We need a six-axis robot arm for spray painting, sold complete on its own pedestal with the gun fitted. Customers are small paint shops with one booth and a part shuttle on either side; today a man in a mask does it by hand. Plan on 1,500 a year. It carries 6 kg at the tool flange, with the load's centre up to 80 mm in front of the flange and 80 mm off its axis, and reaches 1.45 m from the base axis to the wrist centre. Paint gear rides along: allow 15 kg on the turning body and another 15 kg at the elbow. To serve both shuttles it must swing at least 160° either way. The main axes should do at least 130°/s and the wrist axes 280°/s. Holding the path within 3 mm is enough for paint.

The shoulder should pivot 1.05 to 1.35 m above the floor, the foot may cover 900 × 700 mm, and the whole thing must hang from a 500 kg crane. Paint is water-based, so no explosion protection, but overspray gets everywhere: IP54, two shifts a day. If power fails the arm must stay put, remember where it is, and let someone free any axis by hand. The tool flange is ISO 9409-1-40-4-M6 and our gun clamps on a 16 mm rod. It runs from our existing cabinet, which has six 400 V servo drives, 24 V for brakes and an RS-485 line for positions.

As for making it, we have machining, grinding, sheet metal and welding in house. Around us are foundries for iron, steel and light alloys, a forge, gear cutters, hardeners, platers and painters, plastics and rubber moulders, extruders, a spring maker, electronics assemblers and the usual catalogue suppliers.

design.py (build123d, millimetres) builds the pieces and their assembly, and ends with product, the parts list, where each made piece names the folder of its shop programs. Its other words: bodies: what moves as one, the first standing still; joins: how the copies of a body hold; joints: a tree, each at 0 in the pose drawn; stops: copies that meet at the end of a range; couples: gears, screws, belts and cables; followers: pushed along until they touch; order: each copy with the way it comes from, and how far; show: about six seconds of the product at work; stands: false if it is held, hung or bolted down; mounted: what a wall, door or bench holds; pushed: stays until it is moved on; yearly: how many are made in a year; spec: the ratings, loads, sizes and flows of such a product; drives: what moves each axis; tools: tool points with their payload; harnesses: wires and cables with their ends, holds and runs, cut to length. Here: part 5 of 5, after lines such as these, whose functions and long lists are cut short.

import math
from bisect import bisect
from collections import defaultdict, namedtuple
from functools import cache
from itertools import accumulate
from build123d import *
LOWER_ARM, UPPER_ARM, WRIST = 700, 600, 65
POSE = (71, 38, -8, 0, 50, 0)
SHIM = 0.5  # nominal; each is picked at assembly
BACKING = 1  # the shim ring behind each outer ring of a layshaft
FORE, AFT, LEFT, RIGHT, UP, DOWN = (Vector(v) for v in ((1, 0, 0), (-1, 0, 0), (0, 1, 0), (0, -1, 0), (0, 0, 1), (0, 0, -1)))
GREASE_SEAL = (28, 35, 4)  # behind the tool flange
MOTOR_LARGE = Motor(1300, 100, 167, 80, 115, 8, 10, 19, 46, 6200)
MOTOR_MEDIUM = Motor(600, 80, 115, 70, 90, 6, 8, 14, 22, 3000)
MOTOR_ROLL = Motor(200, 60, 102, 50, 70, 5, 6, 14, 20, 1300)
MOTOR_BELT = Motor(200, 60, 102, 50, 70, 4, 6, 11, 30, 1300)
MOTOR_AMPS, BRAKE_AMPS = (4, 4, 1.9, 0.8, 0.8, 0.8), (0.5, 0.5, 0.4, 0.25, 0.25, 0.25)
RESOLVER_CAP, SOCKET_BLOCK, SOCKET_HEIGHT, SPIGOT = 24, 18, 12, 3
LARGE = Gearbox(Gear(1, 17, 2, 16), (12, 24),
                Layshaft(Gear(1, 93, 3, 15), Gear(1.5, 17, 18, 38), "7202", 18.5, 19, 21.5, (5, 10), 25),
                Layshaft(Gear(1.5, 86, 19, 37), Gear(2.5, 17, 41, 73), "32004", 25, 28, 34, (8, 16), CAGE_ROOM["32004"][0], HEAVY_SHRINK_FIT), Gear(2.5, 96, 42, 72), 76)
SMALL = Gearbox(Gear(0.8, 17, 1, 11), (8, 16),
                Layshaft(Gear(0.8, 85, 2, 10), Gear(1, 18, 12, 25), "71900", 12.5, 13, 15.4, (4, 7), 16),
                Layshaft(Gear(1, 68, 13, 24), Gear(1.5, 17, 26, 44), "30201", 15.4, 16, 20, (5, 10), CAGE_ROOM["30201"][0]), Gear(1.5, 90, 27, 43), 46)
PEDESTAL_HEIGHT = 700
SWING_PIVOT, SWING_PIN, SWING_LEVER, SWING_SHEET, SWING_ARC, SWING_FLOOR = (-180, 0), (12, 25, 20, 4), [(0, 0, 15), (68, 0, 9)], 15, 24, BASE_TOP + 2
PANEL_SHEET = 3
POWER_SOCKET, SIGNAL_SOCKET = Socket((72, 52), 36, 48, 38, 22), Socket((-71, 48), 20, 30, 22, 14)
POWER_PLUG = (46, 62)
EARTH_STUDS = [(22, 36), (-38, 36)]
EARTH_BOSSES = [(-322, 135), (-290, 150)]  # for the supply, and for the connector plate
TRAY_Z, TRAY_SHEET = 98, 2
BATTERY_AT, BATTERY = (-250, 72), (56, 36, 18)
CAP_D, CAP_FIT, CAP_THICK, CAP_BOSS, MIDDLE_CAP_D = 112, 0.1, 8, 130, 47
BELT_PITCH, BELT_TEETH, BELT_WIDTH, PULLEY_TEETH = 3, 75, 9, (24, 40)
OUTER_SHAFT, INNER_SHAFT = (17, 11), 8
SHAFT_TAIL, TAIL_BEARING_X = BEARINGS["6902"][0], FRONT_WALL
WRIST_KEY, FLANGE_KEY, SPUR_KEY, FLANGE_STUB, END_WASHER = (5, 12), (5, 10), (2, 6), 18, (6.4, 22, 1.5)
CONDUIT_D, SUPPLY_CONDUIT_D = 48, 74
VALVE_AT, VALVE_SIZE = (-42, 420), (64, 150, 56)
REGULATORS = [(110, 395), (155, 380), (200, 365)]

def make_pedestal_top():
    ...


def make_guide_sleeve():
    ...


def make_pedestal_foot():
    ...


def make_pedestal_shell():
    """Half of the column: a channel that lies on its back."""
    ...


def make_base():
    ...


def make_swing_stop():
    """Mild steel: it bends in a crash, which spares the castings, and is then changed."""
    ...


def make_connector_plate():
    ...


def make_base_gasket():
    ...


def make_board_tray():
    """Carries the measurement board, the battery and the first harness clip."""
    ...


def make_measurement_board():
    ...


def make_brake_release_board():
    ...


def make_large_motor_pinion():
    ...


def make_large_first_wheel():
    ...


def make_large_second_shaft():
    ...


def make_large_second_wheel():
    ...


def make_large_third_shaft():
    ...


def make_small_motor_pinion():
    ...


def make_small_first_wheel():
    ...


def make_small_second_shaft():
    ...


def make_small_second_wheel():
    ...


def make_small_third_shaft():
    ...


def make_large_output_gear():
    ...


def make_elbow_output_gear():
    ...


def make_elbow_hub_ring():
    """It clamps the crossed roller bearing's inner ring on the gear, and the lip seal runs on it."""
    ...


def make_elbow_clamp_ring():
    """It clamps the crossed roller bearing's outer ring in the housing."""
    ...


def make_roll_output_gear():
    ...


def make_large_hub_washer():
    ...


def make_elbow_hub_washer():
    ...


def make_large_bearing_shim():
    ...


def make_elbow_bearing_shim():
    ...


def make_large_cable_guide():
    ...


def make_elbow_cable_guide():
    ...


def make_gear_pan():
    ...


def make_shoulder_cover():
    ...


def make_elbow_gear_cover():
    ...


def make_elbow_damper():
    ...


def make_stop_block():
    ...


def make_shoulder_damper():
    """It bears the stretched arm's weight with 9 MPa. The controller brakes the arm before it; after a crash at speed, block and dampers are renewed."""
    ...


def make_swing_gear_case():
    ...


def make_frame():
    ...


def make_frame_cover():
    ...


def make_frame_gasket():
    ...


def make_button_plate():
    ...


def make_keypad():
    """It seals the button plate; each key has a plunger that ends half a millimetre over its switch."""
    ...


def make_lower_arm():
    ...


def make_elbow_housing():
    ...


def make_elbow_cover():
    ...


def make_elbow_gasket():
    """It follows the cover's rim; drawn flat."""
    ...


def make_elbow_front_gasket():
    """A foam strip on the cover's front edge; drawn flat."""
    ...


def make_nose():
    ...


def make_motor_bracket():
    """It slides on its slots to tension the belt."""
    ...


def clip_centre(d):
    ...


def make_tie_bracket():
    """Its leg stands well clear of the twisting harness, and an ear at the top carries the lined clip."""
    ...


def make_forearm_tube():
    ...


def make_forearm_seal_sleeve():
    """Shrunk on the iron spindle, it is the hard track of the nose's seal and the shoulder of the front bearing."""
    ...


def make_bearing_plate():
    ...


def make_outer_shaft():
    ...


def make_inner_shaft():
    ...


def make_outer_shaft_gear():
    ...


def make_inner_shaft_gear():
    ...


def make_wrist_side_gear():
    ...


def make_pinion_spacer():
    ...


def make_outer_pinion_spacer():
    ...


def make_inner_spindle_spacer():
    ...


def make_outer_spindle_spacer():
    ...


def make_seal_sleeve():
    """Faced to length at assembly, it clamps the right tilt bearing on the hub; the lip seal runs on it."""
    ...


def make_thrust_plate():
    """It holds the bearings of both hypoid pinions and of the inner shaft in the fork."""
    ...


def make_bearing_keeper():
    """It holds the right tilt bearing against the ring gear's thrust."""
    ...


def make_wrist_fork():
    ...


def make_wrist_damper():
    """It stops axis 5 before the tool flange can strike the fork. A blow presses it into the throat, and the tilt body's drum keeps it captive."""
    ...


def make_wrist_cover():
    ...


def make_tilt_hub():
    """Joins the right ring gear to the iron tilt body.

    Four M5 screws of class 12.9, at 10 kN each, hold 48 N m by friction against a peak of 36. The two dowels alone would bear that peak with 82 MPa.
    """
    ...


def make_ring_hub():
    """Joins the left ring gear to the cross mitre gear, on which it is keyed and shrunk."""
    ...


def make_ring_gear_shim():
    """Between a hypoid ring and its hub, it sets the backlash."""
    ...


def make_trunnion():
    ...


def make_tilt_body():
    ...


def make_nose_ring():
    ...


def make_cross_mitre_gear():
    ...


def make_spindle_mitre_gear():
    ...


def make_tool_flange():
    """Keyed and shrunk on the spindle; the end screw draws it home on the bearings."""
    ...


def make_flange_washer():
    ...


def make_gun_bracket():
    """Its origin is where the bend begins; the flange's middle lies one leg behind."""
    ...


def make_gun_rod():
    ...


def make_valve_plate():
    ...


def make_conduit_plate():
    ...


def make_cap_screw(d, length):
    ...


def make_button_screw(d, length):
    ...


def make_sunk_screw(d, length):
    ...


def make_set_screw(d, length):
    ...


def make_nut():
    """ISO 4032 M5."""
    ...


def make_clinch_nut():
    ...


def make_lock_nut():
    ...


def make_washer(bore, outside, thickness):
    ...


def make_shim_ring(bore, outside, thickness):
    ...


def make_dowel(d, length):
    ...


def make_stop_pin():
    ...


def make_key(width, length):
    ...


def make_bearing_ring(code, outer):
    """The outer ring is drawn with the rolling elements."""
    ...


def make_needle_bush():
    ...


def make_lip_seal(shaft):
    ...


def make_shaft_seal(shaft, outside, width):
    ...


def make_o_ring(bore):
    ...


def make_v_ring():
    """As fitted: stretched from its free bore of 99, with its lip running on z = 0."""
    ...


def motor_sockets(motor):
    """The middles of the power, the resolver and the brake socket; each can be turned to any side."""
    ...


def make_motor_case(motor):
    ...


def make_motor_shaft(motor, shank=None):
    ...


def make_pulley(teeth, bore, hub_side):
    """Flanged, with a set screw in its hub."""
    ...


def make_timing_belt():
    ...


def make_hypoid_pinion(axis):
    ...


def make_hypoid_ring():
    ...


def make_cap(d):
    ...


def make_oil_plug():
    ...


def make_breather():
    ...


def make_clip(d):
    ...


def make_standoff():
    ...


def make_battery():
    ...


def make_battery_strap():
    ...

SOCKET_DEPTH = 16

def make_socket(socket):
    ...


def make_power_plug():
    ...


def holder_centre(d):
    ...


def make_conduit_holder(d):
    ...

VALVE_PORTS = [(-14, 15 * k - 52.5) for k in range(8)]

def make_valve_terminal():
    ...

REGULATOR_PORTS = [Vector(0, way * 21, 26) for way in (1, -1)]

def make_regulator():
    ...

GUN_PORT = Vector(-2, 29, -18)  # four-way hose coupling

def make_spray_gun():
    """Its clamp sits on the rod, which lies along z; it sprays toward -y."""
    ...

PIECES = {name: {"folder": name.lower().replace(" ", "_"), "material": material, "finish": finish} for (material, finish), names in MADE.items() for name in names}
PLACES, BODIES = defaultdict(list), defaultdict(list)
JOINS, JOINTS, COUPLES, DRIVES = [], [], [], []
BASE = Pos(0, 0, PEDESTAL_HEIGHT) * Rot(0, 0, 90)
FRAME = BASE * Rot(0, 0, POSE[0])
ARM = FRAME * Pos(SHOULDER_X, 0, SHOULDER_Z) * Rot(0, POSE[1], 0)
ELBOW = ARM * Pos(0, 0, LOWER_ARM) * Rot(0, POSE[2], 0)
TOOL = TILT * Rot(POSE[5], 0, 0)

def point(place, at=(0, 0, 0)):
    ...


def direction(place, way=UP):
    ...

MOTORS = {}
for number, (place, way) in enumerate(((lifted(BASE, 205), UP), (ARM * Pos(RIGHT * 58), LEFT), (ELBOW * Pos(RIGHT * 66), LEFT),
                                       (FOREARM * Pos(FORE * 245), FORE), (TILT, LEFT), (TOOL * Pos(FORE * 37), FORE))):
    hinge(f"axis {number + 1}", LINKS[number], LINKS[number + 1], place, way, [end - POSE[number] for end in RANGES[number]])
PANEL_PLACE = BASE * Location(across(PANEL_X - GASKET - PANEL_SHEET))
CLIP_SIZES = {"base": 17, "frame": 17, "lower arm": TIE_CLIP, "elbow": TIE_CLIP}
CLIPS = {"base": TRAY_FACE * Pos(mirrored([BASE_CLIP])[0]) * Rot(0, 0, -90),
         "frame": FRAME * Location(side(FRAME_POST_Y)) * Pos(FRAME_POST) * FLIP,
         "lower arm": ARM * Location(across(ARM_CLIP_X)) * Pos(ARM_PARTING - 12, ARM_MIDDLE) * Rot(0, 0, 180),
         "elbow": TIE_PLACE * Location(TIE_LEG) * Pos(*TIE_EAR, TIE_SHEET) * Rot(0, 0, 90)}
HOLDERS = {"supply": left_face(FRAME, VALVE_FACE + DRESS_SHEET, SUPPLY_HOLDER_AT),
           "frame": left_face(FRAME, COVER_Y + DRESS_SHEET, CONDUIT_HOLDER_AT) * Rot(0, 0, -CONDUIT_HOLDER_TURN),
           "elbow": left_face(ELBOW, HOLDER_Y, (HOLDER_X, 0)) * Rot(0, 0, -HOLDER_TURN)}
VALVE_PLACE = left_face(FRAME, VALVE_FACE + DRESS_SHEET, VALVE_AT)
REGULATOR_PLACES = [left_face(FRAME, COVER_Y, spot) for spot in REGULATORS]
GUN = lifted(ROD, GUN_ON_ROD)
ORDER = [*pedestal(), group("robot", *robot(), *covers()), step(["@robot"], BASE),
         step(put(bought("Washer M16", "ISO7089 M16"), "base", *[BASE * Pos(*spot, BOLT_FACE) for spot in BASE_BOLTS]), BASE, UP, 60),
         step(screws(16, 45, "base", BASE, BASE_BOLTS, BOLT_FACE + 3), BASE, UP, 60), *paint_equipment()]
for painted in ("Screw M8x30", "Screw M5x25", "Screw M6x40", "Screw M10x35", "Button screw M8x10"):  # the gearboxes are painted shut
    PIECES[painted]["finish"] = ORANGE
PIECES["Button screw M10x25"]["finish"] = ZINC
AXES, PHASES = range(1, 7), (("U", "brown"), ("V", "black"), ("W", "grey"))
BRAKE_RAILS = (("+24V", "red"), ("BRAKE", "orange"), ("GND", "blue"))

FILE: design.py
def end(copy, by, place, at, out, row=None, **more):
    return {"on": copy, "by": by, "at": point(place, at), "out": direction(place, out), **({"row": direction(place, row)} if row else {}), **more}


def hold(place, at, along, **how):
    return {**how, "at": point(place, at), "along": direction(place, along)}


def open_end(place, at, out, **more):
    return {"by": "open", "at": point(place, at), "out": direction(place, out), **more}


def past(place, *spots):
    return [point(place, spot) for spot in spots]


def motor_ends(axis):
    """The plugs of a motor. The 600 V power plug carries only the phases and PE; resolver and brake have housings of their own."""
    motor, place, case = MOTORS[axis]
    way = (DOWN, RIGHT, LEFT, DOWN, RIGHT, LEFT)[axis - 1]
    plugs = (("motor", "Mini-Fit 2x2", way), ("resolver", "Nano-Fit 2x5", way), ("coil", "Micro-Fit 2x1", LEFT if way is DOWN else way))
    return {f"{name}{axis}": end(case, plug, place, at + out * SOCKET_BLOCK / 2, out, out.cross(FORE), keyed="numbered sleeve")
            for (name, plug, out), at in zip(plugs, motor_sockets(motor))}


def axis_wires(axis):
    """Phases, PE and brake."""
    size, first = 0.75 if axis < 3 else 0.5, 4 * (axis - 1)
    cores = [*((f"{phase}{axis}", colour, MOTOR_AMPS[axis - 1]) for phase, colour in PHASES), ("PE", "green-yellow", 0)]
    return [*([net, f"power.{first + pin}", f"motor{axis}.{pin}", f"{size} mm2 {colour} PTFE flex 600 V", amps] for pin, (net, colour, amps) in enumerate(cores, 1)),
            *([net, f"brake{axis}.{pin}", f"coil{axis}.{pin}", f"AWG22 {colour} PTFE flex 600 V", BRAKE_AMPS[axis - 1]]
              for pin, (net, colour) in enumerate(((f"BRAKE{axis}", "red"), ("GND", "blue")), 1))]


def resolver_pairs(axis):
    pairs = (("EXC", "GND", "white", "brown"), (f"SIN{axis}P", f"SIN{axis}N", "green", "yellow"), (f"COS{axis}P", f"COS{axis}N", "grey", "pink"))
    return [{"kind": "3x0.14 screened robot cable, PTFE 600 V, a twisted pair and a drain wire", "d": 2.6, "from": f"input{axis}", "to": f"resolver{axis}",
             "cores": [[net, str(pin), str(pin), colour, 0.02] for net, pin, colour in ((plus, 2 * k + 1, first), (minus, 2 * k + 2, second), ("GND>SCREEN", 7 + k, "black"))]}
            for k, (plus, minus, first, second) in enumerate(pairs)]


def socket_rear(name, socket):
    """The crimped contacts are pushed into the socket from behind, once the cables lie in place."""
    return end(name, "mould", PANEL_PLACE, (*socket.at, SOCKET_DEPTH), UP, fitted_in_place=True)


def clip_hold(body, copy):
    name = f"Harness clip {CLIP_SIZES[body]}-{copy}"
    return hold(CLIPS[body], clip_centre(CLIP_SIZES[body]), LEFT, by=name, after=name)


# Fine single wires and thin screened pairs lie loose and greased between the clips, which are closed with axes 1 to 3 in the middle of their ranges.
# The stretch along each axis takes the twist: 180 degrees on 350 mm at axis 1, 105 on 230 at axis 2, and 155 on 230 at axis 3.
# That is at most 675 degrees a metre each way; the pairs bear 770, and the single wires over 2000.
ELBOW_LEADS = {"motor": (120, 65, 75, 85), "resolver": (105, 36, 110, 115), "coil": (130, 125, 85, 70)}  # from the last clip to motors 3 to 6
MANIPULATOR = {
    "name": "Manipulator", "after": "Elbow cable guide-1",
    "ends": {"power": socket_rear("Power socket-1", POWER_SOCKET), "release": {"board": "Brake release board-1", "ref": "J1"},
             "earth": end("Earth screw-1", "ring M5", BASE, (*EARTH_BOSSES[0], TRAY_Z), FORE, DOWN),
             **{f"input{axis}": {"board": "Measurement board-1", "ref": f"J{axis + 1}", "keyed": "numbered sleeve"} for axis in AXES},
             **{f"brake{axis}": {"board": "Brake release board-1", "ref": f"J{axis + 1}", "keyed": "numbered sleeve"} for axis in AXES},
             **{name: plug for axis in AXES for name, plug in motor_ends(axis).items()}},
    "holds": {"base": clip_hold("base", 1), "frame": clip_hold("frame", 2), "arm": clip_hold("lower arm", 1), "elbow": clip_hold("elbow", 2),
              "buttons": hold(FRAME, (62, 82, 480), (1, 0, 1))},
    "runs": [{"via": ["power", 330, *past(BASE, (-290, 105, 40), (-225, 120, 25), (-205, 75, 20), (-270, 45, 25), (-290, 10, 60)), "base"], "cover": "ties"},
             ["power", 290, *past(BASE, (-300, 95, 62), (-230, 130, 62), (-215, 150, 80), (-260, 128, 85)), "earth"],
             *(["base", length, *past(BASE, (-280, -18, 55), (-290, -40 - 8 * axis, 30), (-250, -54 - 21 * ((axis - 1) % 3), 24)), f"input{axis}"]
               for axis, length in zip(AXES, (230, 230, 240, 260, 250, 270))),
             ["base", 630, *past(BASE, (-120, 0, 35), (-45, 0, 35), (0, 0, 100), (0, 0, 280)), "frame"],
             *(["frame", length, *past(FRAME, (0, 35, 470)), plug] for plug, length in (("motor1", 200), ("resolver1", 205), ("coil1", 270))),
             *(["frame", length, *past(FRAME, (75, 115, 445)), plug] for plug, length in (("motor2", 175), ("resolver2", 210), ("coil2", 190))),
             ["frame", 105, "buttons"], ["buttons", 90, "release"], *(["buttons", 90 + 10 * axis, f"brake{axis}"] for axis in AXES),
             ["frame", 755, *past(FRAME, (90, 80, 468), (140, 55, 486), (150, 10, 486)), *past(ARM, (0, -120, -10), (0, -185, 15), (0, -195, 100)), "arm"],
             ["arm", 612, *past(ARM, (0, -180, 620), (0, -165, 685), (0, -110, LOWER_ARM)), "elbow"],
             *(["elbow", length, f"{plug}{axis}"] for plug, lengths in ELBOW_LEADS.items() for axis, length in zip(AXES[2:], lengths))],
    "wires": [["PE", "power.28", "earth.1", "1.5 mm2 green-yellow flex"], *(wire for axis in AXES for wire in axis_wires(axis)),
              *([net, f"power.{24 + pin}", f"release.{pin}", f"AWG22 {colour} PTFE flex 600 V", sum(BRAKE_AMPS)] for pin, (net, colour) in enumerate(BRAKE_RAILS, 1))],
    "cables": [pair for axis in AXES for pair in resolver_pairs(axis)]}
SIGNAL_LEAD = {
    "name": "Signal lead", "after": "Signal socket-1",
    "ends": {"socket": socket_rear("Signal socket-1", SIGNAL_SOCKET), "board": {"board": "Measurement board-1", "ref": "J1"}},
    "runs": [["socket", 240, *past(BASE, (-325, -100, 30), (-300, -160, 25), (-275, -140, 20), (-300, -85, 25)), "board"]],
    "cables": [{"kind": "4x0.14 screened cable, twisted pairs", "from": "socket", "to": "board",
                "cores": [[net, str(k + 1), str(k + 1), colour, 0.1] for k, (net, colour) in enumerate(zip(("+24V", "GND", "A", "B"), ("white", "brown", "green", "yellow")))]}]}
BATTERY_LEAD = {
    "name": "Battery lead", "after": "@tray",
    "ends": {"pack": end("Battery-1", "lead", PLACES["Battery"][0], (-BATTERY[0] / 2, 0, BATTERY[2] / 2), AFT, LEFT, pitch=3), "board": {"board": "Measurement board-1", "ref": "BT1"}},
    "runs": [["pack", 155, *past(BASE, (-305, 40, 85), (-312, -20, 70)), "board"]],
    "wires": [["BATTERY", "pack.1", "board.1", "AWG24 red", 0.01], ["GND", "pack.2", "board.2", "AWG24 black", 0.01]]}
EARTH_LEAD = {  # a bonding strap for the booth's equipment, parked on its second stud
    "name": "Earth lead", "after": "@panel",
    "ends": {f"stud{k + 1}": end(f"Earth screw-{k + 3}", "ring M5", PANEL_PLACE, (*spot, 0), (0, -0.8, -0.6), DOWN) for k, spot in enumerate(EARTH_STUDS)},
    "runs": [{"via": ["stud1", 215, *past(BASE, (-398, 22, 5), (-402, 16, -38), (-402, -8, -56), (-402, -32, -38), (-398, -38, 5)), "stud2"], "dressed": True}],
    "wires": [["PE", "stud1.1", "stud2.1", "6 mm2 green-yellow flex"]]}
PLATE_BOND = {
    "name": "Plate bond", "after": "@tray",
    "ends": {"base": end("Earth screw-2", "ring M5", BASE, (*EARTH_BOSSES[1], TRAY_Z), FORE, DOWN), "plate": end("Nut-1", "ring M5", PANEL_PLACE, (*EARTH_STUDS[0], PANEL_SHEET), (0, 0.8, 0.6), UP)},
    "runs": [["base", 360, *past(BASE, (-200, 140, 70), (-170, 90, 60), (-240, 50, 60), (-320, 25, 65)), "plate"]],
    "wires": [["PE", "base.1", "plate.1", "4 mm2 green-yellow flex"]]}
FLOOR_CABLE = {
    "name": "Floor cable",
    "ends": {"plug": end("Power socket-1", "mould", PLACES["Power plug"][0], UP * POWER_PLUG[1], UP, drawn="Power plug-1"),
             "cabinet": open_end(BASE, (-850, 40, 14 - PEDESTAL_HEIGHT), FORE)},
    "runs": [["plug", 1040, *past(BASE, (-520, 55, 20), (-555, 44, -70), (-560, 40, -300), (-590, 40, -580), (-700, 40, -680)), "cabinet"]],
    "cables": [{"kind": "motor and brake cable, black", "d": 26, "from": "plug", "to": "cabinet", "amps": max(MOTOR_AMPS)}]}


def valve_port(row, k):
    u, v = VALVE_PORTS[k]
    return end("Valve terminal-1", "fitting", VALVE_PLACE, (row * u, v, VALVE_SIZE[2]), UP)


def hose(colour, d, start, finish):
    return {"kind": f"{colour} PU hose {d}x{d - 2}", "d": d, "from": start, "to": finish}


# The supply conduit comes out of the floor
# It and the gun's hoses hang in wide loops, with slack for the axes' whole ranges
# Three regulators set the pilot, atomising and fan air. One valve pulls the gun's needle; six work the booth's colour changer.
PILOTS = range(2, 8)
DRESS_PACK = {
    "name": "Dress pack",
    "ends": {"booth": open_end(BASE, (-520, 420, 10 - PEDESTAL_HEIGHT), UP),
             **{f"pilot{k}": valve_port(-1, k) for k in PILOTS}, "trigger": valve_port(1, 7),
             "solenoids": end("Valve terminal-1", "lead", VALVE_PLACE, (18, VALVE_SIZE[1] / 2, 6), LEFT),
             **{f"{name}{k + 1}": end(f"Regulator-{k + 1}", "fitting", place, port, LEFT * math.copysign(1, port.Y))
                for k, place in enumerate(REGULATOR_PLACES) for name, port in zip(("inlet", "outlet"), REGULATOR_PORTS) if k or name == "inlet"},
             "gun": end("Spray gun-1", "fitting", GUN, GUN_PORT, DOWN)},
    "holds": {"supply": hold(HOLDERS["supply"], holder_centre(SUPPLY_CONDUIT_D), FORE, by=f"Conduit holder {SUPPLY_CONDUIT_D}-1"),
              "frame": hold(HOLDERS["frame"], holder_centre(CONDUIT_D), FORE, by=f"Conduit holder {CONDUIT_D}-1"),
              "elbow": hold(HOLDERS["elbow"], holder_centre(CONDUIT_D), FORE, by=f"Conduit holder {CONDUIT_D}-2"),
              "mouth": hold(FRAME, (190, 240, 200), (3, 0, 1))},
    "runs": [{"via": ["booth", 2200, *past(BASE, (-620, 400, -480), (-800, 250, -560), (-700, 40, -620), (-530, -100, -450),
                                           (-490, -245, -163), (-410, -302, 51), (-290, -256, 222)), "supply"], "cover": "conduit 56"},
             *(["supply", 560, *past(FRAME, (-125, 185, 400), (-85, 195 + 3 * k, 500), (-4, 200 + 6 * k, 552), (55, 220 + 6 * k, 499), (20, 250, 480 - 14 * k)), f"pilot{k}"]
               for k in PILOTS),
             *(["supply", 480 + 25 * k, *past(FRAME, (-73, 195, 195), (7, 215, 164), (x - 30, 228, 200), (x, 226, 290)), f"inlet{k + 1}"] for k, (x, _) in enumerate(REGULATORS)),
             ["supply", 200, *past(FRAME, (-80, 160, 285), (-28, 138, 305)), "solenoids"],
             ["supply", 415, *past(FRAME, (-60, 200, 250), (80, 230, 185)), "mouth"], ["trigger", 380, *past(FRAME, (-40, 240, 320), (80, 245, 200)), "mouth"],
             *([f"outlet{k + 1}", 440, *past(FRAME, (x - 35, 250, z + 75), (x - 70, 285, z), (110, 260, 220)), "mouth"] for k, (x, z) in enumerate(REGULATORS) if k),
             {"via": ["mouth", 345, *past(FRAME, (278, 240, 257), (325, 240, 359)), "frame"], "cover": "conduit 36"},
             {"via": ["frame", 1335, *past(FRAME, (202, 250, 546), (104, 255, 612), (15, 250, 673), (-45, 235, 761), (-50, 220, 863), (13, 205, 984), (146, 190, 1052),
                                           (308, 175, 1076), (480, 160, 1065)), "elbow"], "cover": "conduit 36"},
             {"via": ["elbow", 1110, *past(ELBOW, (190, 130, 10), (300, 50, -70), (380, -130, -30), (470, -220, 10), (500, -90, -100)), "gun"], "cover": "ties"}],
    "cables": [*(hose("white", 6, "booth", f"pilot{k}") for k in PILOTS), *(hose("blue", 8, "booth", f"inlet{k}") for k in (1, 2, 3)),
               hose("blue", 6, "trigger", "gun"), hose("blue", 8, "outlet2", "gun"), hose("blue", 8, "outlet3", "gun"), hose("white", 6, "booth", "gun"),
               {"kind": "robot cable for the valves, grey", "d": 5, "from": "booth", "to": "solenoids", "amps": 0.3}]}
PILOT_AIR = {
    "name": "Pilot air",
    "ends": {"regulator": end("Regulator-1", "fitting", REGULATOR_PLACES[0], REGULATOR_PORTS[1], RIGHT), "terminal": valve_port(-1, 0)},
    "runs": [["regulator", 275, *past(FRAME, (90, 240, 500), (10, 250, 490)), "terminal"]], "cables": [hose("blue", 8, "regulator", "terminal")]}
HARNESSES = [MANIPULATOR, SIGNAL_LEAD, BATTERY_LEAD, PLATE_BOND, EARTH_LEAD, FLOOR_CABLE, DRESS_PACK, PILOT_AIR]


def copies(name, piece):
    return [place * piece for place in PLACES[name]]


if __name__ == "__main__":
    assembly = Compound(children=[
        *copies("Pedestal foot", make_pedestal_foot()),  # Pedestal foot
        *copies("Pedestal top", make_pedestal_top()),  # Pedestal top
        *copies("Pedestal shell", make_pedestal_shell()),  # Pedestal shell
        *copies("Base", make_base()),  # Base
        *copies("Board tray", make_board_tray()),  # Board tray
        *copies("Measurement board", make_measurement_board()),  # Measurement board
        *copies("Swing gear case", make_swing_gear_case()),  # Swing gear case
        *copies("Frame", make_frame()),  # Frame
        *copies("Gear pan", make_gear_pan()),  # Gear pan
        *copies("Large output gear", make_large_output_gear()),  # Large output gear
        *copies("Large third shaft", make_large_third_shaft()),  # Large third shaft
        *copies("Large second wheel", make_large_second_wheel()),  # Large second wheel
        *copies("Large second shaft", make_large_second_shaft()),  # Large second shaft
        *copies("Large first wheel", make_large_first_wheel()),  # Large first wheel
        *copies("Large motor pinion", make_large_motor_pinion()),  # Large motor pinion
        *copies("Large bearing shim", make_large_bearing_shim()),  # Large bearing shim
        *copies("Shoulder cover", make_shoulder_cover()),  # Shoulder cover
        *copies("Stop block", make_stop_block()),  # Stop block
        *copies("Shoulder damper", make_shoulder_damper()),  # Shoulder damper
        *copies("Large hub washer", make_large_hub_washer()),  # Large hub washer
        *copies("Lower arm", make_lower_arm()),  # Lower arm
        *copies("Elbow housing", make_elbow_housing()),  # Elbow housing
        *copies("Nose", make_nose()),  # Nose
        *copies("Elbow gear cover", make_elbow_gear_cover()),  # Elbow gear cover
        *copies("Elbow output gear", make_elbow_output_gear()),  # Elbow output gear
        *copies("Small third shaft", make_small_third_shaft()),  # Small third shaft
        *copies("Small second wheel", make_small_second_wheel()),  # Small second wheel
        *copies("Small second shaft", make_small_second_shaft()),  # Small second shaft
        *copies("Small first wheel", make_small_first_wheel()),  # Small first wheel
        *copies("Small motor pinion", make_small_motor_pinion()),  # Small motor pinion
        *copies("Elbow bearing shim", make_elbow_bearing_shim()),  # Elbow bearing shim
        *copies("Forearm tube", make_forearm_tube()),  # Forearm tube
        *copies("Roll output gear", make_roll_output_gear()),  # Roll output gear
        *copies("Wrist fork", make_wrist_fork()),  # Wrist fork
        *copies("Tilt body", make_tilt_body()),  # Tilt body
        *copies("Trunnion", make_trunnion()),  # Trunnion
        *copies("Spindle mitre gear", make_spindle_mitre_gear()),  # Spindle mitre gear
        *copies("Cross mitre gear", make_cross_mitre_gear()),  # Cross mitre gear
        *copies("Tilt hub", make_tilt_hub()),  # Tilt hub
        *copies("Ring hub", make_ring_hub()),  # Ring hub
        *copies("Nose ring", make_nose_ring()),  # Nose ring
        *copies("Inner spindle spacer", make_inner_spindle_spacer()),  # Inner spindle spacer
        *copies("Outer spindle spacer", make_outer_spindle_spacer()),  # Outer spindle spacer
        *copies("Tool flange", make_tool_flange()),  # Tool flange
        *copies("Wrist side gear", make_wrist_side_gear()),  # Wrist side gear
        *copies("Outer shaft", make_outer_shaft()),  # Outer shaft
        *copies("Outer shaft gear", make_outer_shaft_gear()),  # Outer shaft gear
        *copies("Pinion spacer", make_pinion_spacer()),  # Pinion spacer
        *copies("Inner shaft", make_inner_shaft()),  # Inner shaft
        *copies("Inner shaft gear", make_inner_shaft_gear()),  # Inner shaft gear
        *copies("Bearing plate", make_bearing_plate()),  # Bearing plate
        *copies("Wrist cover", make_wrist_cover()),  # Wrist cover

        *copies("Seal sleeve", make_seal_sleeve()),  # Seal sleeve
        *copies("Forearm seal sleeve", make_forearm_seal_sleeve()),  # Forearm seal sleeve
        *copies("Thrust plate", make_thrust_plate()),  # Thrust plate
        *copies("Bearing keeper", make_bearing_keeper()),  # Bearing keeper
        *copies("Motor bracket", make_motor_bracket()),  # Motor bracket
        *copies("Tie bracket", make_tie_bracket()),  # Tie bracket
        *copies("Elbow hub washer", make_elbow_hub_washer()),  # Elbow hub washer
        *copies("Elbow cover", make_elbow_cover()),  # Elbow cover
        *copies("Elbow front gasket", make_elbow_front_gasket()),  # Elbow front gasket
        *copies("Button plate", make_button_plate()),  # Button plate
        *copies("Keypad", make_keypad()),  # Keypad
        *copies("Brake release board", make_brake_release_board()),  # Brake release board
        *copies("Connector plate", make_connector_plate()),  # Connector plate
        *copies("Base gasket", make_base_gasket()),  # Base gasket
        *copies("Frame gasket", make_frame_gasket()),  # Frame gasket
        *copies("Frame cover", make_frame_cover()),  # Frame cover
        *copies("Elbow gasket", make_elbow_gasket()),  # Elbow gasket
        *copies("Valve plate", make_valve_plate()),  # Valve plate
        *copies("Conduit plate", make_conduit_plate()),  # Conduit plate
        *copies("Gun rod", make_gun_rod()),  # Gun rod
        *copies("Gun bracket", make_gun_bracket()),  # Gun bracket
        *copies("Guide sleeve", make_guide_sleeve()),  # Guide sleeve
        *copies("Swing stop", make_swing_stop()),  # Swing stop
        *copies("Elbow hub ring", make_elbow_hub_ring()),  # Elbow hub ring
        *copies("Elbow clamp ring", make_elbow_clamp_ring()),  # Elbow clamp ring
        *copies("Flange washer", make_flange_washer()),  # Flange washer
        *copies("Ring gear shim", make_ring_gear_shim()),  # Ring gear shim
        *copies("Outer pinion spacer", make_outer_pinion_spacer()),  # Outer pinion spacer
        *copies("Elbow damper", make_elbow_damper()),  # Elbow damper
        *copies("Wrist damper", make_wrist_damper()),  # Wrist damper
        *copies("Large cable guide", make_large_cable_guide()),  # Large cable guide
        *copies("Elbow cable guide", make_elbow_cable_guide()),  # Elbow cable guide
        *copies("Battery", make_battery()),  # Battery
        *copies("Battery strap", make_battery_strap()),  # Battery strap
        *copies("Bearing 30201 inner ring", make_bearing_ring("30201", outer=False)),  # Bearing 30201 inner ring
        *copies("Bearing 30201 outer ring", make_bearing_ring("30201", outer=True)),  # Bearing 30201 outer ring
        *copies("Bearing 32004 inner ring", make_bearing_ring("32004", outer=False)),  # Bearing 32004 inner ring
        *copies("Bearing 32004 outer ring", make_bearing_ring("32004", outer=True)),  # Bearing 32004 outer ring
        *copies("Bearing 32922 inner ring", make_bearing_ring("32922", outer=False)),  # Bearing 32922 inner ring
        *copies("Bearing 32922 outer ring", make_bearing_ring("32922", outer=True)),  # Bearing 32922 outer ring
        *copies("Bearing 6805 inner ring", make_bearing_ring("6805", outer=False)),  # Bearing 6805 inner ring
        *copies("Bearing 6805 outer ring", make_bearing_ring("6805", outer=True)),  # Bearing 6805 outer ring
        *copies("Bearing 6807 inner ring", make_bearing_ring("6807", outer=False)),  # Bearing 6807 inner ring
        *copies("Bearing 6807 outer ring", make_bearing_ring("6807", outer=True)),  # Bearing 6807 outer ring
        *copies("Bearing 6814 inner ring", make_bearing_ring("6814", outer=False)),  # Bearing 6814 inner ring
        *copies("Bearing 6814 outer ring", make_bearing_ring("6814", outer=True)),  # Bearing 6814 outer ring
        *copies("Bearing 6902 inner ring", make_bearing_ring("6902", outer=False)),  # Bearing 6902 inner ring
        *copies("Bearing 6902 outer ring", make_bearing_ring("6902", outer=True)),  # Bearing 6902 outer ring
        *copies("Bearing 6903 inner ring", make_bearing_ring("6903", outer=False)),  # Bearing 6903 inner ring
        *copies("Bearing 6903 outer ring", make_bearing_ring("6903", outer=True)),  # Bearing 6903 outer ring
        *copies("Bearing 698 inner ring", make_bearing_ring("698", outer=False)),  # Bearing 698 inner ring
        *copies("Bearing 698 outer ring", make_bearing_ring("698", outer=True)),  # Bearing 698 outer ring
        *copies("Bearing 71805 inner ring", make_bearing_ring("71805", outer=False)),  # Bearing 71805 inner ring
        *copies("Bearing 71805 outer ring", make_bearing_ring("71805", outer=True)),  # Bearing 71805 outer ring
        *copies("Bearing 71809 inner ring", make_bearing_ring("71809", outer=False)),  # Bearing 71809 inner ring
        *copies("Bearing 71809 outer ring", make_bearing_ring("71809", outer=True)),  # Bearing 71809 outer ring
        *copies("Bearing RB7013 inner ring", make_bearing_ring("RB7013", outer=False)),  # Bearing RB7013 inner ring
        *copies("Bearing RB7013 outer ring", make_bearing_ring("RB7013", outer=True)),  # Bearing RB7013 outer ring
        *copies("Bearing 71900 inner ring", make_bearing_ring("71900", outer=False)),  # Bearing 71900 inner ring
        *copies("Bearing 71900 outer ring", make_bearing_ring("71900", outer=True)),  # Bearing 71900 outer ring
        *copies("Bearing 71902 inner ring", make_bearing_ring("71902", outer=False)),  # Bearing 71902 inner ring
        *copies("Bearing 71902 outer ring", make_bearing_ring("71902", outer=True)),  # Bearing 71902 outer ring
        *copies("Bearing 71911 inner ring", make_bearing_ring("71911", outer=False)),  # Bearing 71911 inner ring
        *copies("Bearing 71911 outer ring", make_bearing_ring("71911", outer=True)),  # Bearing 71911 outer ring
        *copies("Bearing 7200 inner ring", make_bearing_ring("7200", outer=False)),  # Bearing 7200 inner ring
        *copies("Bearing 7200 outer ring", make_bearing_ring("7200", outer=True)),  # Bearing 7200 outer ring
        *copies("Bearing 7202 inner ring", make_bearing_ring("7202", outer=False)),  # Bearing 7202 inner ring
        *copies("Bearing 7202 outer ring", make_bearing_ring("7202", outer=True)),  # Bearing 7202 outer ring
        *copies("Button screw M4x10", make_button_screw(4, 10)),  # Button screw M4x10
        *copies("Button screw M4x12", make_button_screw(4, 12)),  # Button screw M4x12
        *copies("Button screw M4x8", make_button_screw(4, 8)),  # Button screw M4x8
        *copies("Button screw M5x12", make_button_screw(5, 12)),  # Button screw M5x12
        *copies("Button screw M5x20", make_button_screw(5, 20)),  # Button screw M5x20
        *copies("Button screw M6x12", make_button_screw(6, 12)),  # Button screw M6x12
        *copies("Button screw M10x25", make_button_screw(10, 25)),  # Button screw M10x25
        *copies("Button screw M6x16", make_button_screw(6, 16)),  # Button screw M6x16
        *copies("Button screw M6x20", make_button_screw(6, 20)),  # Button screw M6x20
        *copies("Button screw M8x10", make_button_screw(8, 10)),  # Button screw M8x10
        *copies("Clinch nut", make_clinch_nut()),  # Clinch nut
        *copies("Conduit holder 48", make_conduit_holder(48)),  # Conduit holder 48
        *copies("Conduit holder 74", make_conduit_holder(74)),  # Conduit holder 74
        *copies("Dowel 10x24", make_dowel(10, 24)),  # Dowel 10x24
        *copies("Dowel 5x12", make_dowel(5, 12)),  # Dowel 5x12
        *copies("Dowel 6x10", make_dowel(6, 10)),  # Dowel 6x10
        *copies("Dowel 8x20", make_dowel(8, 20)),  # Dowel 8x20
        *copies("Earth screw", make_cap_screw(5, 10)),  # Earth screw
        *copies("Elbow motor case", make_motor_case(MOTOR_MEDIUM)),  # Elbow motor case
        *copies("Elbow motor shaft", make_motor_shaft(MOTOR_MEDIUM, SMALL.shank)),  # Elbow motor shaft
        *copies("End washer", make_washer(*END_WASHER)),  # End washer
        *copies("Countersunk screw M6x12", make_sunk_screw(6, 12)),  # Countersunk screw M6x12
        *copies("Breather", make_breather()),  # Breather
        *copies("Grease seal", make_shaft_seal(*GREASE_SEAL)),  # Grease seal
        *copies("Harness clip 13", make_clip(13)),  # Harness clip 13
        *copies("Harness clip 17", make_clip(17)),  # Harness clip 17
        *copies("Hub cap", make_cap(CAP_D)),  # Hub cap
        *copies("Hypoid pinion 5", make_hypoid_pinion(5)),  # Hypoid pinion 5
        *copies("Hypoid pinion 6", make_hypoid_pinion(6)),  # Hypoid pinion 6
        *copies("Hypoid ring 5", make_hypoid_ring()),  # Hypoid ring 5
        *copies("Hypoid ring 6", make_hypoid_ring()),  # Hypoid ring 6
        *copies("Inner shaft pulley", make_pulley(PULLEY_TEETH[1], INNER_SHAFT, -1)),  # Inner shaft pulley
        *copies("Key 2x6", make_key(2, 6)),  # Key 2x6
        *copies("Key 4x7", make_key(4, 7)),  # Key 4x7
        *copies("Key 5x10", make_key(5, 10)),  # Key 5x10
        *copies("Key 5x12", make_key(5, 12)),  # Key 5x12
        *copies("Key 8x16", make_key(8, 16)),  # Key 8x16
        *copies("Large motor case", make_motor_case(MOTOR_LARGE)),  # Large motor case
        *copies("Large motor shaft", make_motor_shaft(MOTOR_LARGE, LARGE.shank)),  # Large motor shaft
        *copies("Lip seal 110", make_lip_seal(110)),  # Lip seal 110
        *copies("Lip seal 15", make_lip_seal(15)),  # Lip seal 15
        *copies("Lip seal 17", make_lip_seal(17)),  # Lip seal 17
        *copies("Lip seal 25", make_lip_seal(25)),  # Lip seal 25
        *copies("Lip seal 28", make_lip_seal(28)),  # Lip seal 28
        *copies("Lip seal 65", make_lip_seal(65)),  # Lip seal 65
        *copies("Lip seal 70", make_lip_seal(70)),  # Lip seal 70
        *copies("Lip seal 8", make_lip_seal(8)),  # Lip seal 8
        *copies("Lock nut", make_lock_nut()),  # Lock nut
        *copies("Middle cap", make_cap(MIDDLE_CAP_D)),  # Middle cap
        *copies("Motor pulley", make_pulley(PULLEY_TEETH[0], MOTOR_BELT.shaft, 1)),  # Motor pulley
        *copies("Needle bush", make_needle_bush()),  # Needle bush
        *copies("Nut", make_nut()),  # Nut
        *copies("O-ring 47", make_o_ring(47)),  # O-ring 47
        *copies("O-ring 66", make_o_ring(66)),  # O-ring 66
        *copies("O-ring 76", make_o_ring(76)),  # O-ring 76
        *copies("Oil plug", make_oil_plug()),  # Oil plug
        *copies("Outer shaft pulley", make_pulley(PULLEY_TEETH[1], SHAFT_TAIL, 1)),  # Outer shaft pulley
        *copies("Power plug", make_power_plug()),  # Power plug
        *copies("Power socket", make_socket(POWER_SOCKET)),  # Power socket
        *copies("Regulator", make_regulator()),  # Regulator
        *copies("Roll motor case", make_motor_case(MOTOR_ROLL)),  # Roll motor case
        *copies("Roll motor shaft", make_motor_shaft(MOTOR_ROLL, SMALL.shank)),  # Roll motor shaft
        *copies("Screw M10x25", make_cap_screw(10, 25)),  # Screw M10x25
        *copies("Screw M10x35", make_cap_screw(10, 35)),  # Screw M10x35
        *copies("Screw M10x40", make_cap_screw(10, 40)),  # Screw M10x40
        *copies("Screw M16x45", make_cap_screw(16, 45)),  # Screw M16x45
        *copies("Screw M3x10", make_cap_screw(3, 10)),  # Screw M3x10
        *copies("Screw M3x6", make_cap_screw(3, 6)),  # Screw M3x6
        *copies("Screw M4x10", make_cap_screw(4, 10)),  # Screw M4x10
        *copies("Screw M5x10", make_cap_screw(5, 10)),  # Screw M5x10
        *copies("Screw M5x12", make_cap_screw(5, 12)),  # Screw M5x12
        *copies("Screw M5x20", make_cap_screw(5, 20)),  # Screw M5x20
        *copies("Screw M5x25", make_cap_screw(5, 25)),  # Screw M5x25
        *copies("Screw M5x40", make_cap_screw(5, 40)),  # Screw M5x40
        *copies("Screw M6x12", make_cap_screw(6, 12)),  # Screw M6x12
        *copies("Screw M6x20", make_cap_screw(6, 20)),  # Screw M6x20
        *copies("Screw M6x25", make_cap_screw(6, 25)),  # Screw M6x25
        *copies("Screw M6x30", make_cap_screw(6, 30)),  # Screw M6x30
        *copies("Screw M6x40", make_cap_screw(6, 40)),  # Screw M6x40
        *copies("Screw M8x20", make_cap_screw(8, 20)),  # Screw M8x20
        *copies("Screw M8x25", make_cap_screw(8, 25)),  # Screw M8x25
        *copies("Screw M8x30", make_cap_screw(8, 30)),  # Screw M8x30
        *copies("Set screw M4x5", make_set_screw(4, 5)),  # Set screw M4x5
        *copies("Shim ring 15x21", make_shim_ring(15, 21, SHIM)),  # Shim ring 15x21
        *copies("Shim ring 16x22", make_shim_ring(16, 22, BACKING)),  # Shim ring 16x22
        *copies("Shim ring 24x30", make_shim_ring(24, 30, SHIM)),  # Shim ring 24x30
        *copies("Shim ring 25x30", make_shim_ring(25, 30, SHIM)),  # Shim ring 25x30
        *copies("Shim ring 25x35", make_shim_ring(25, 35, BACKING)),  # Shim ring 25x35
        *copies("Shim ring 27x32", make_shim_ring(27, 32, BACKING)),  # Shim ring 27x32
        *copies("Shim ring 36x42", make_shim_ring(36, 42, BACKING)),  # Shim ring 36x42
        *copies("Shim ring 45x50", make_shim_ring(45, 50, SHIM)),  # Shim ring 45x50
        *copies("Signal socket", make_socket(SIGNAL_SOCKET)),  # Signal socket
        *copies("Spray gun", make_spray_gun()),  # Spray gun
        *copies("Standoff", make_standoff()),  # Standoff
        *copies("Stop pin", make_stop_pin()),  # Stop pin
        *copies("Timing belt", make_timing_belt()),  # Timing belt
        *copies("V-ring", make_v_ring()),  # V-ring
        *copies("Valve terminal", make_valve_terminal()),  # Valve terminal
        *copies("Washer M16", make_washer(17, 30, 3)),  # Washer M16
        *copies("Wrist motor case", make_motor_case(MOTOR_BELT)),  # Wrist motor case
        *copies("Wrist motor shaft", make_motor_shaft(MOTOR_BELT)),  # Wrist motor shaft
    ])

product = {
    "name": "Six-axis industrial robot, 6 kg at 1.45 m, with spray gun",
    "yearly": 1500,
    "pieces": PIECES, "bodies": dict(BODIES), "joins": JOINS, "joints": JOINTS, "couples": COUPLES, "drives": DRIVES,
    "followers": [{"joint": "swing stop", "between": ["Swing stop-1", "Gear pan-1"], "pushed": True}],
    "stops": [{"joint": "swing stop", "at": way * SWING_ARC, "between": ["Swing stop-1", "Base-1"]} for way in (1, -1)],
    "tools": [{"on": "Tool flange-1", "at": point(TOOL, FORE * WRIST), "payload_kg": 6}],
    "harnesses": HARNESSES, "order": ORDER,
    "stands": False, "mounted": ["Pedestal foot-1"],  # on four M16 floor anchors
    "spec": {"grams": 410000, "ip": 54, "mates": [["Tool flange-1", "PCD 40"]],
             "loads": [{"on": copy, "newtons": newtons, "way": [0, 0, -1]} for copy, newtons in (("Tool flange-1", 60), ("Elbow housing-1", 150), ("Frame-1", 150))]},
    "show": [{"move": {f"axis {k + 1}": angle - POSE[k] for k, angle in enumerate(pose)}, "seconds": seconds} for pose, seconds in (
        ((45, 55, -30, 40, 72, 45), 1), ((85, 20, 22, -40, 10, -45), 1), ((0, -10, -5, 0, 60, 0), 1.3),
        ((-75, 55, -48, 60, 72, 90), 1.2), ((-45, 30, 15, -60, -30, -90), 1.1), (POSE, 1.6))]}
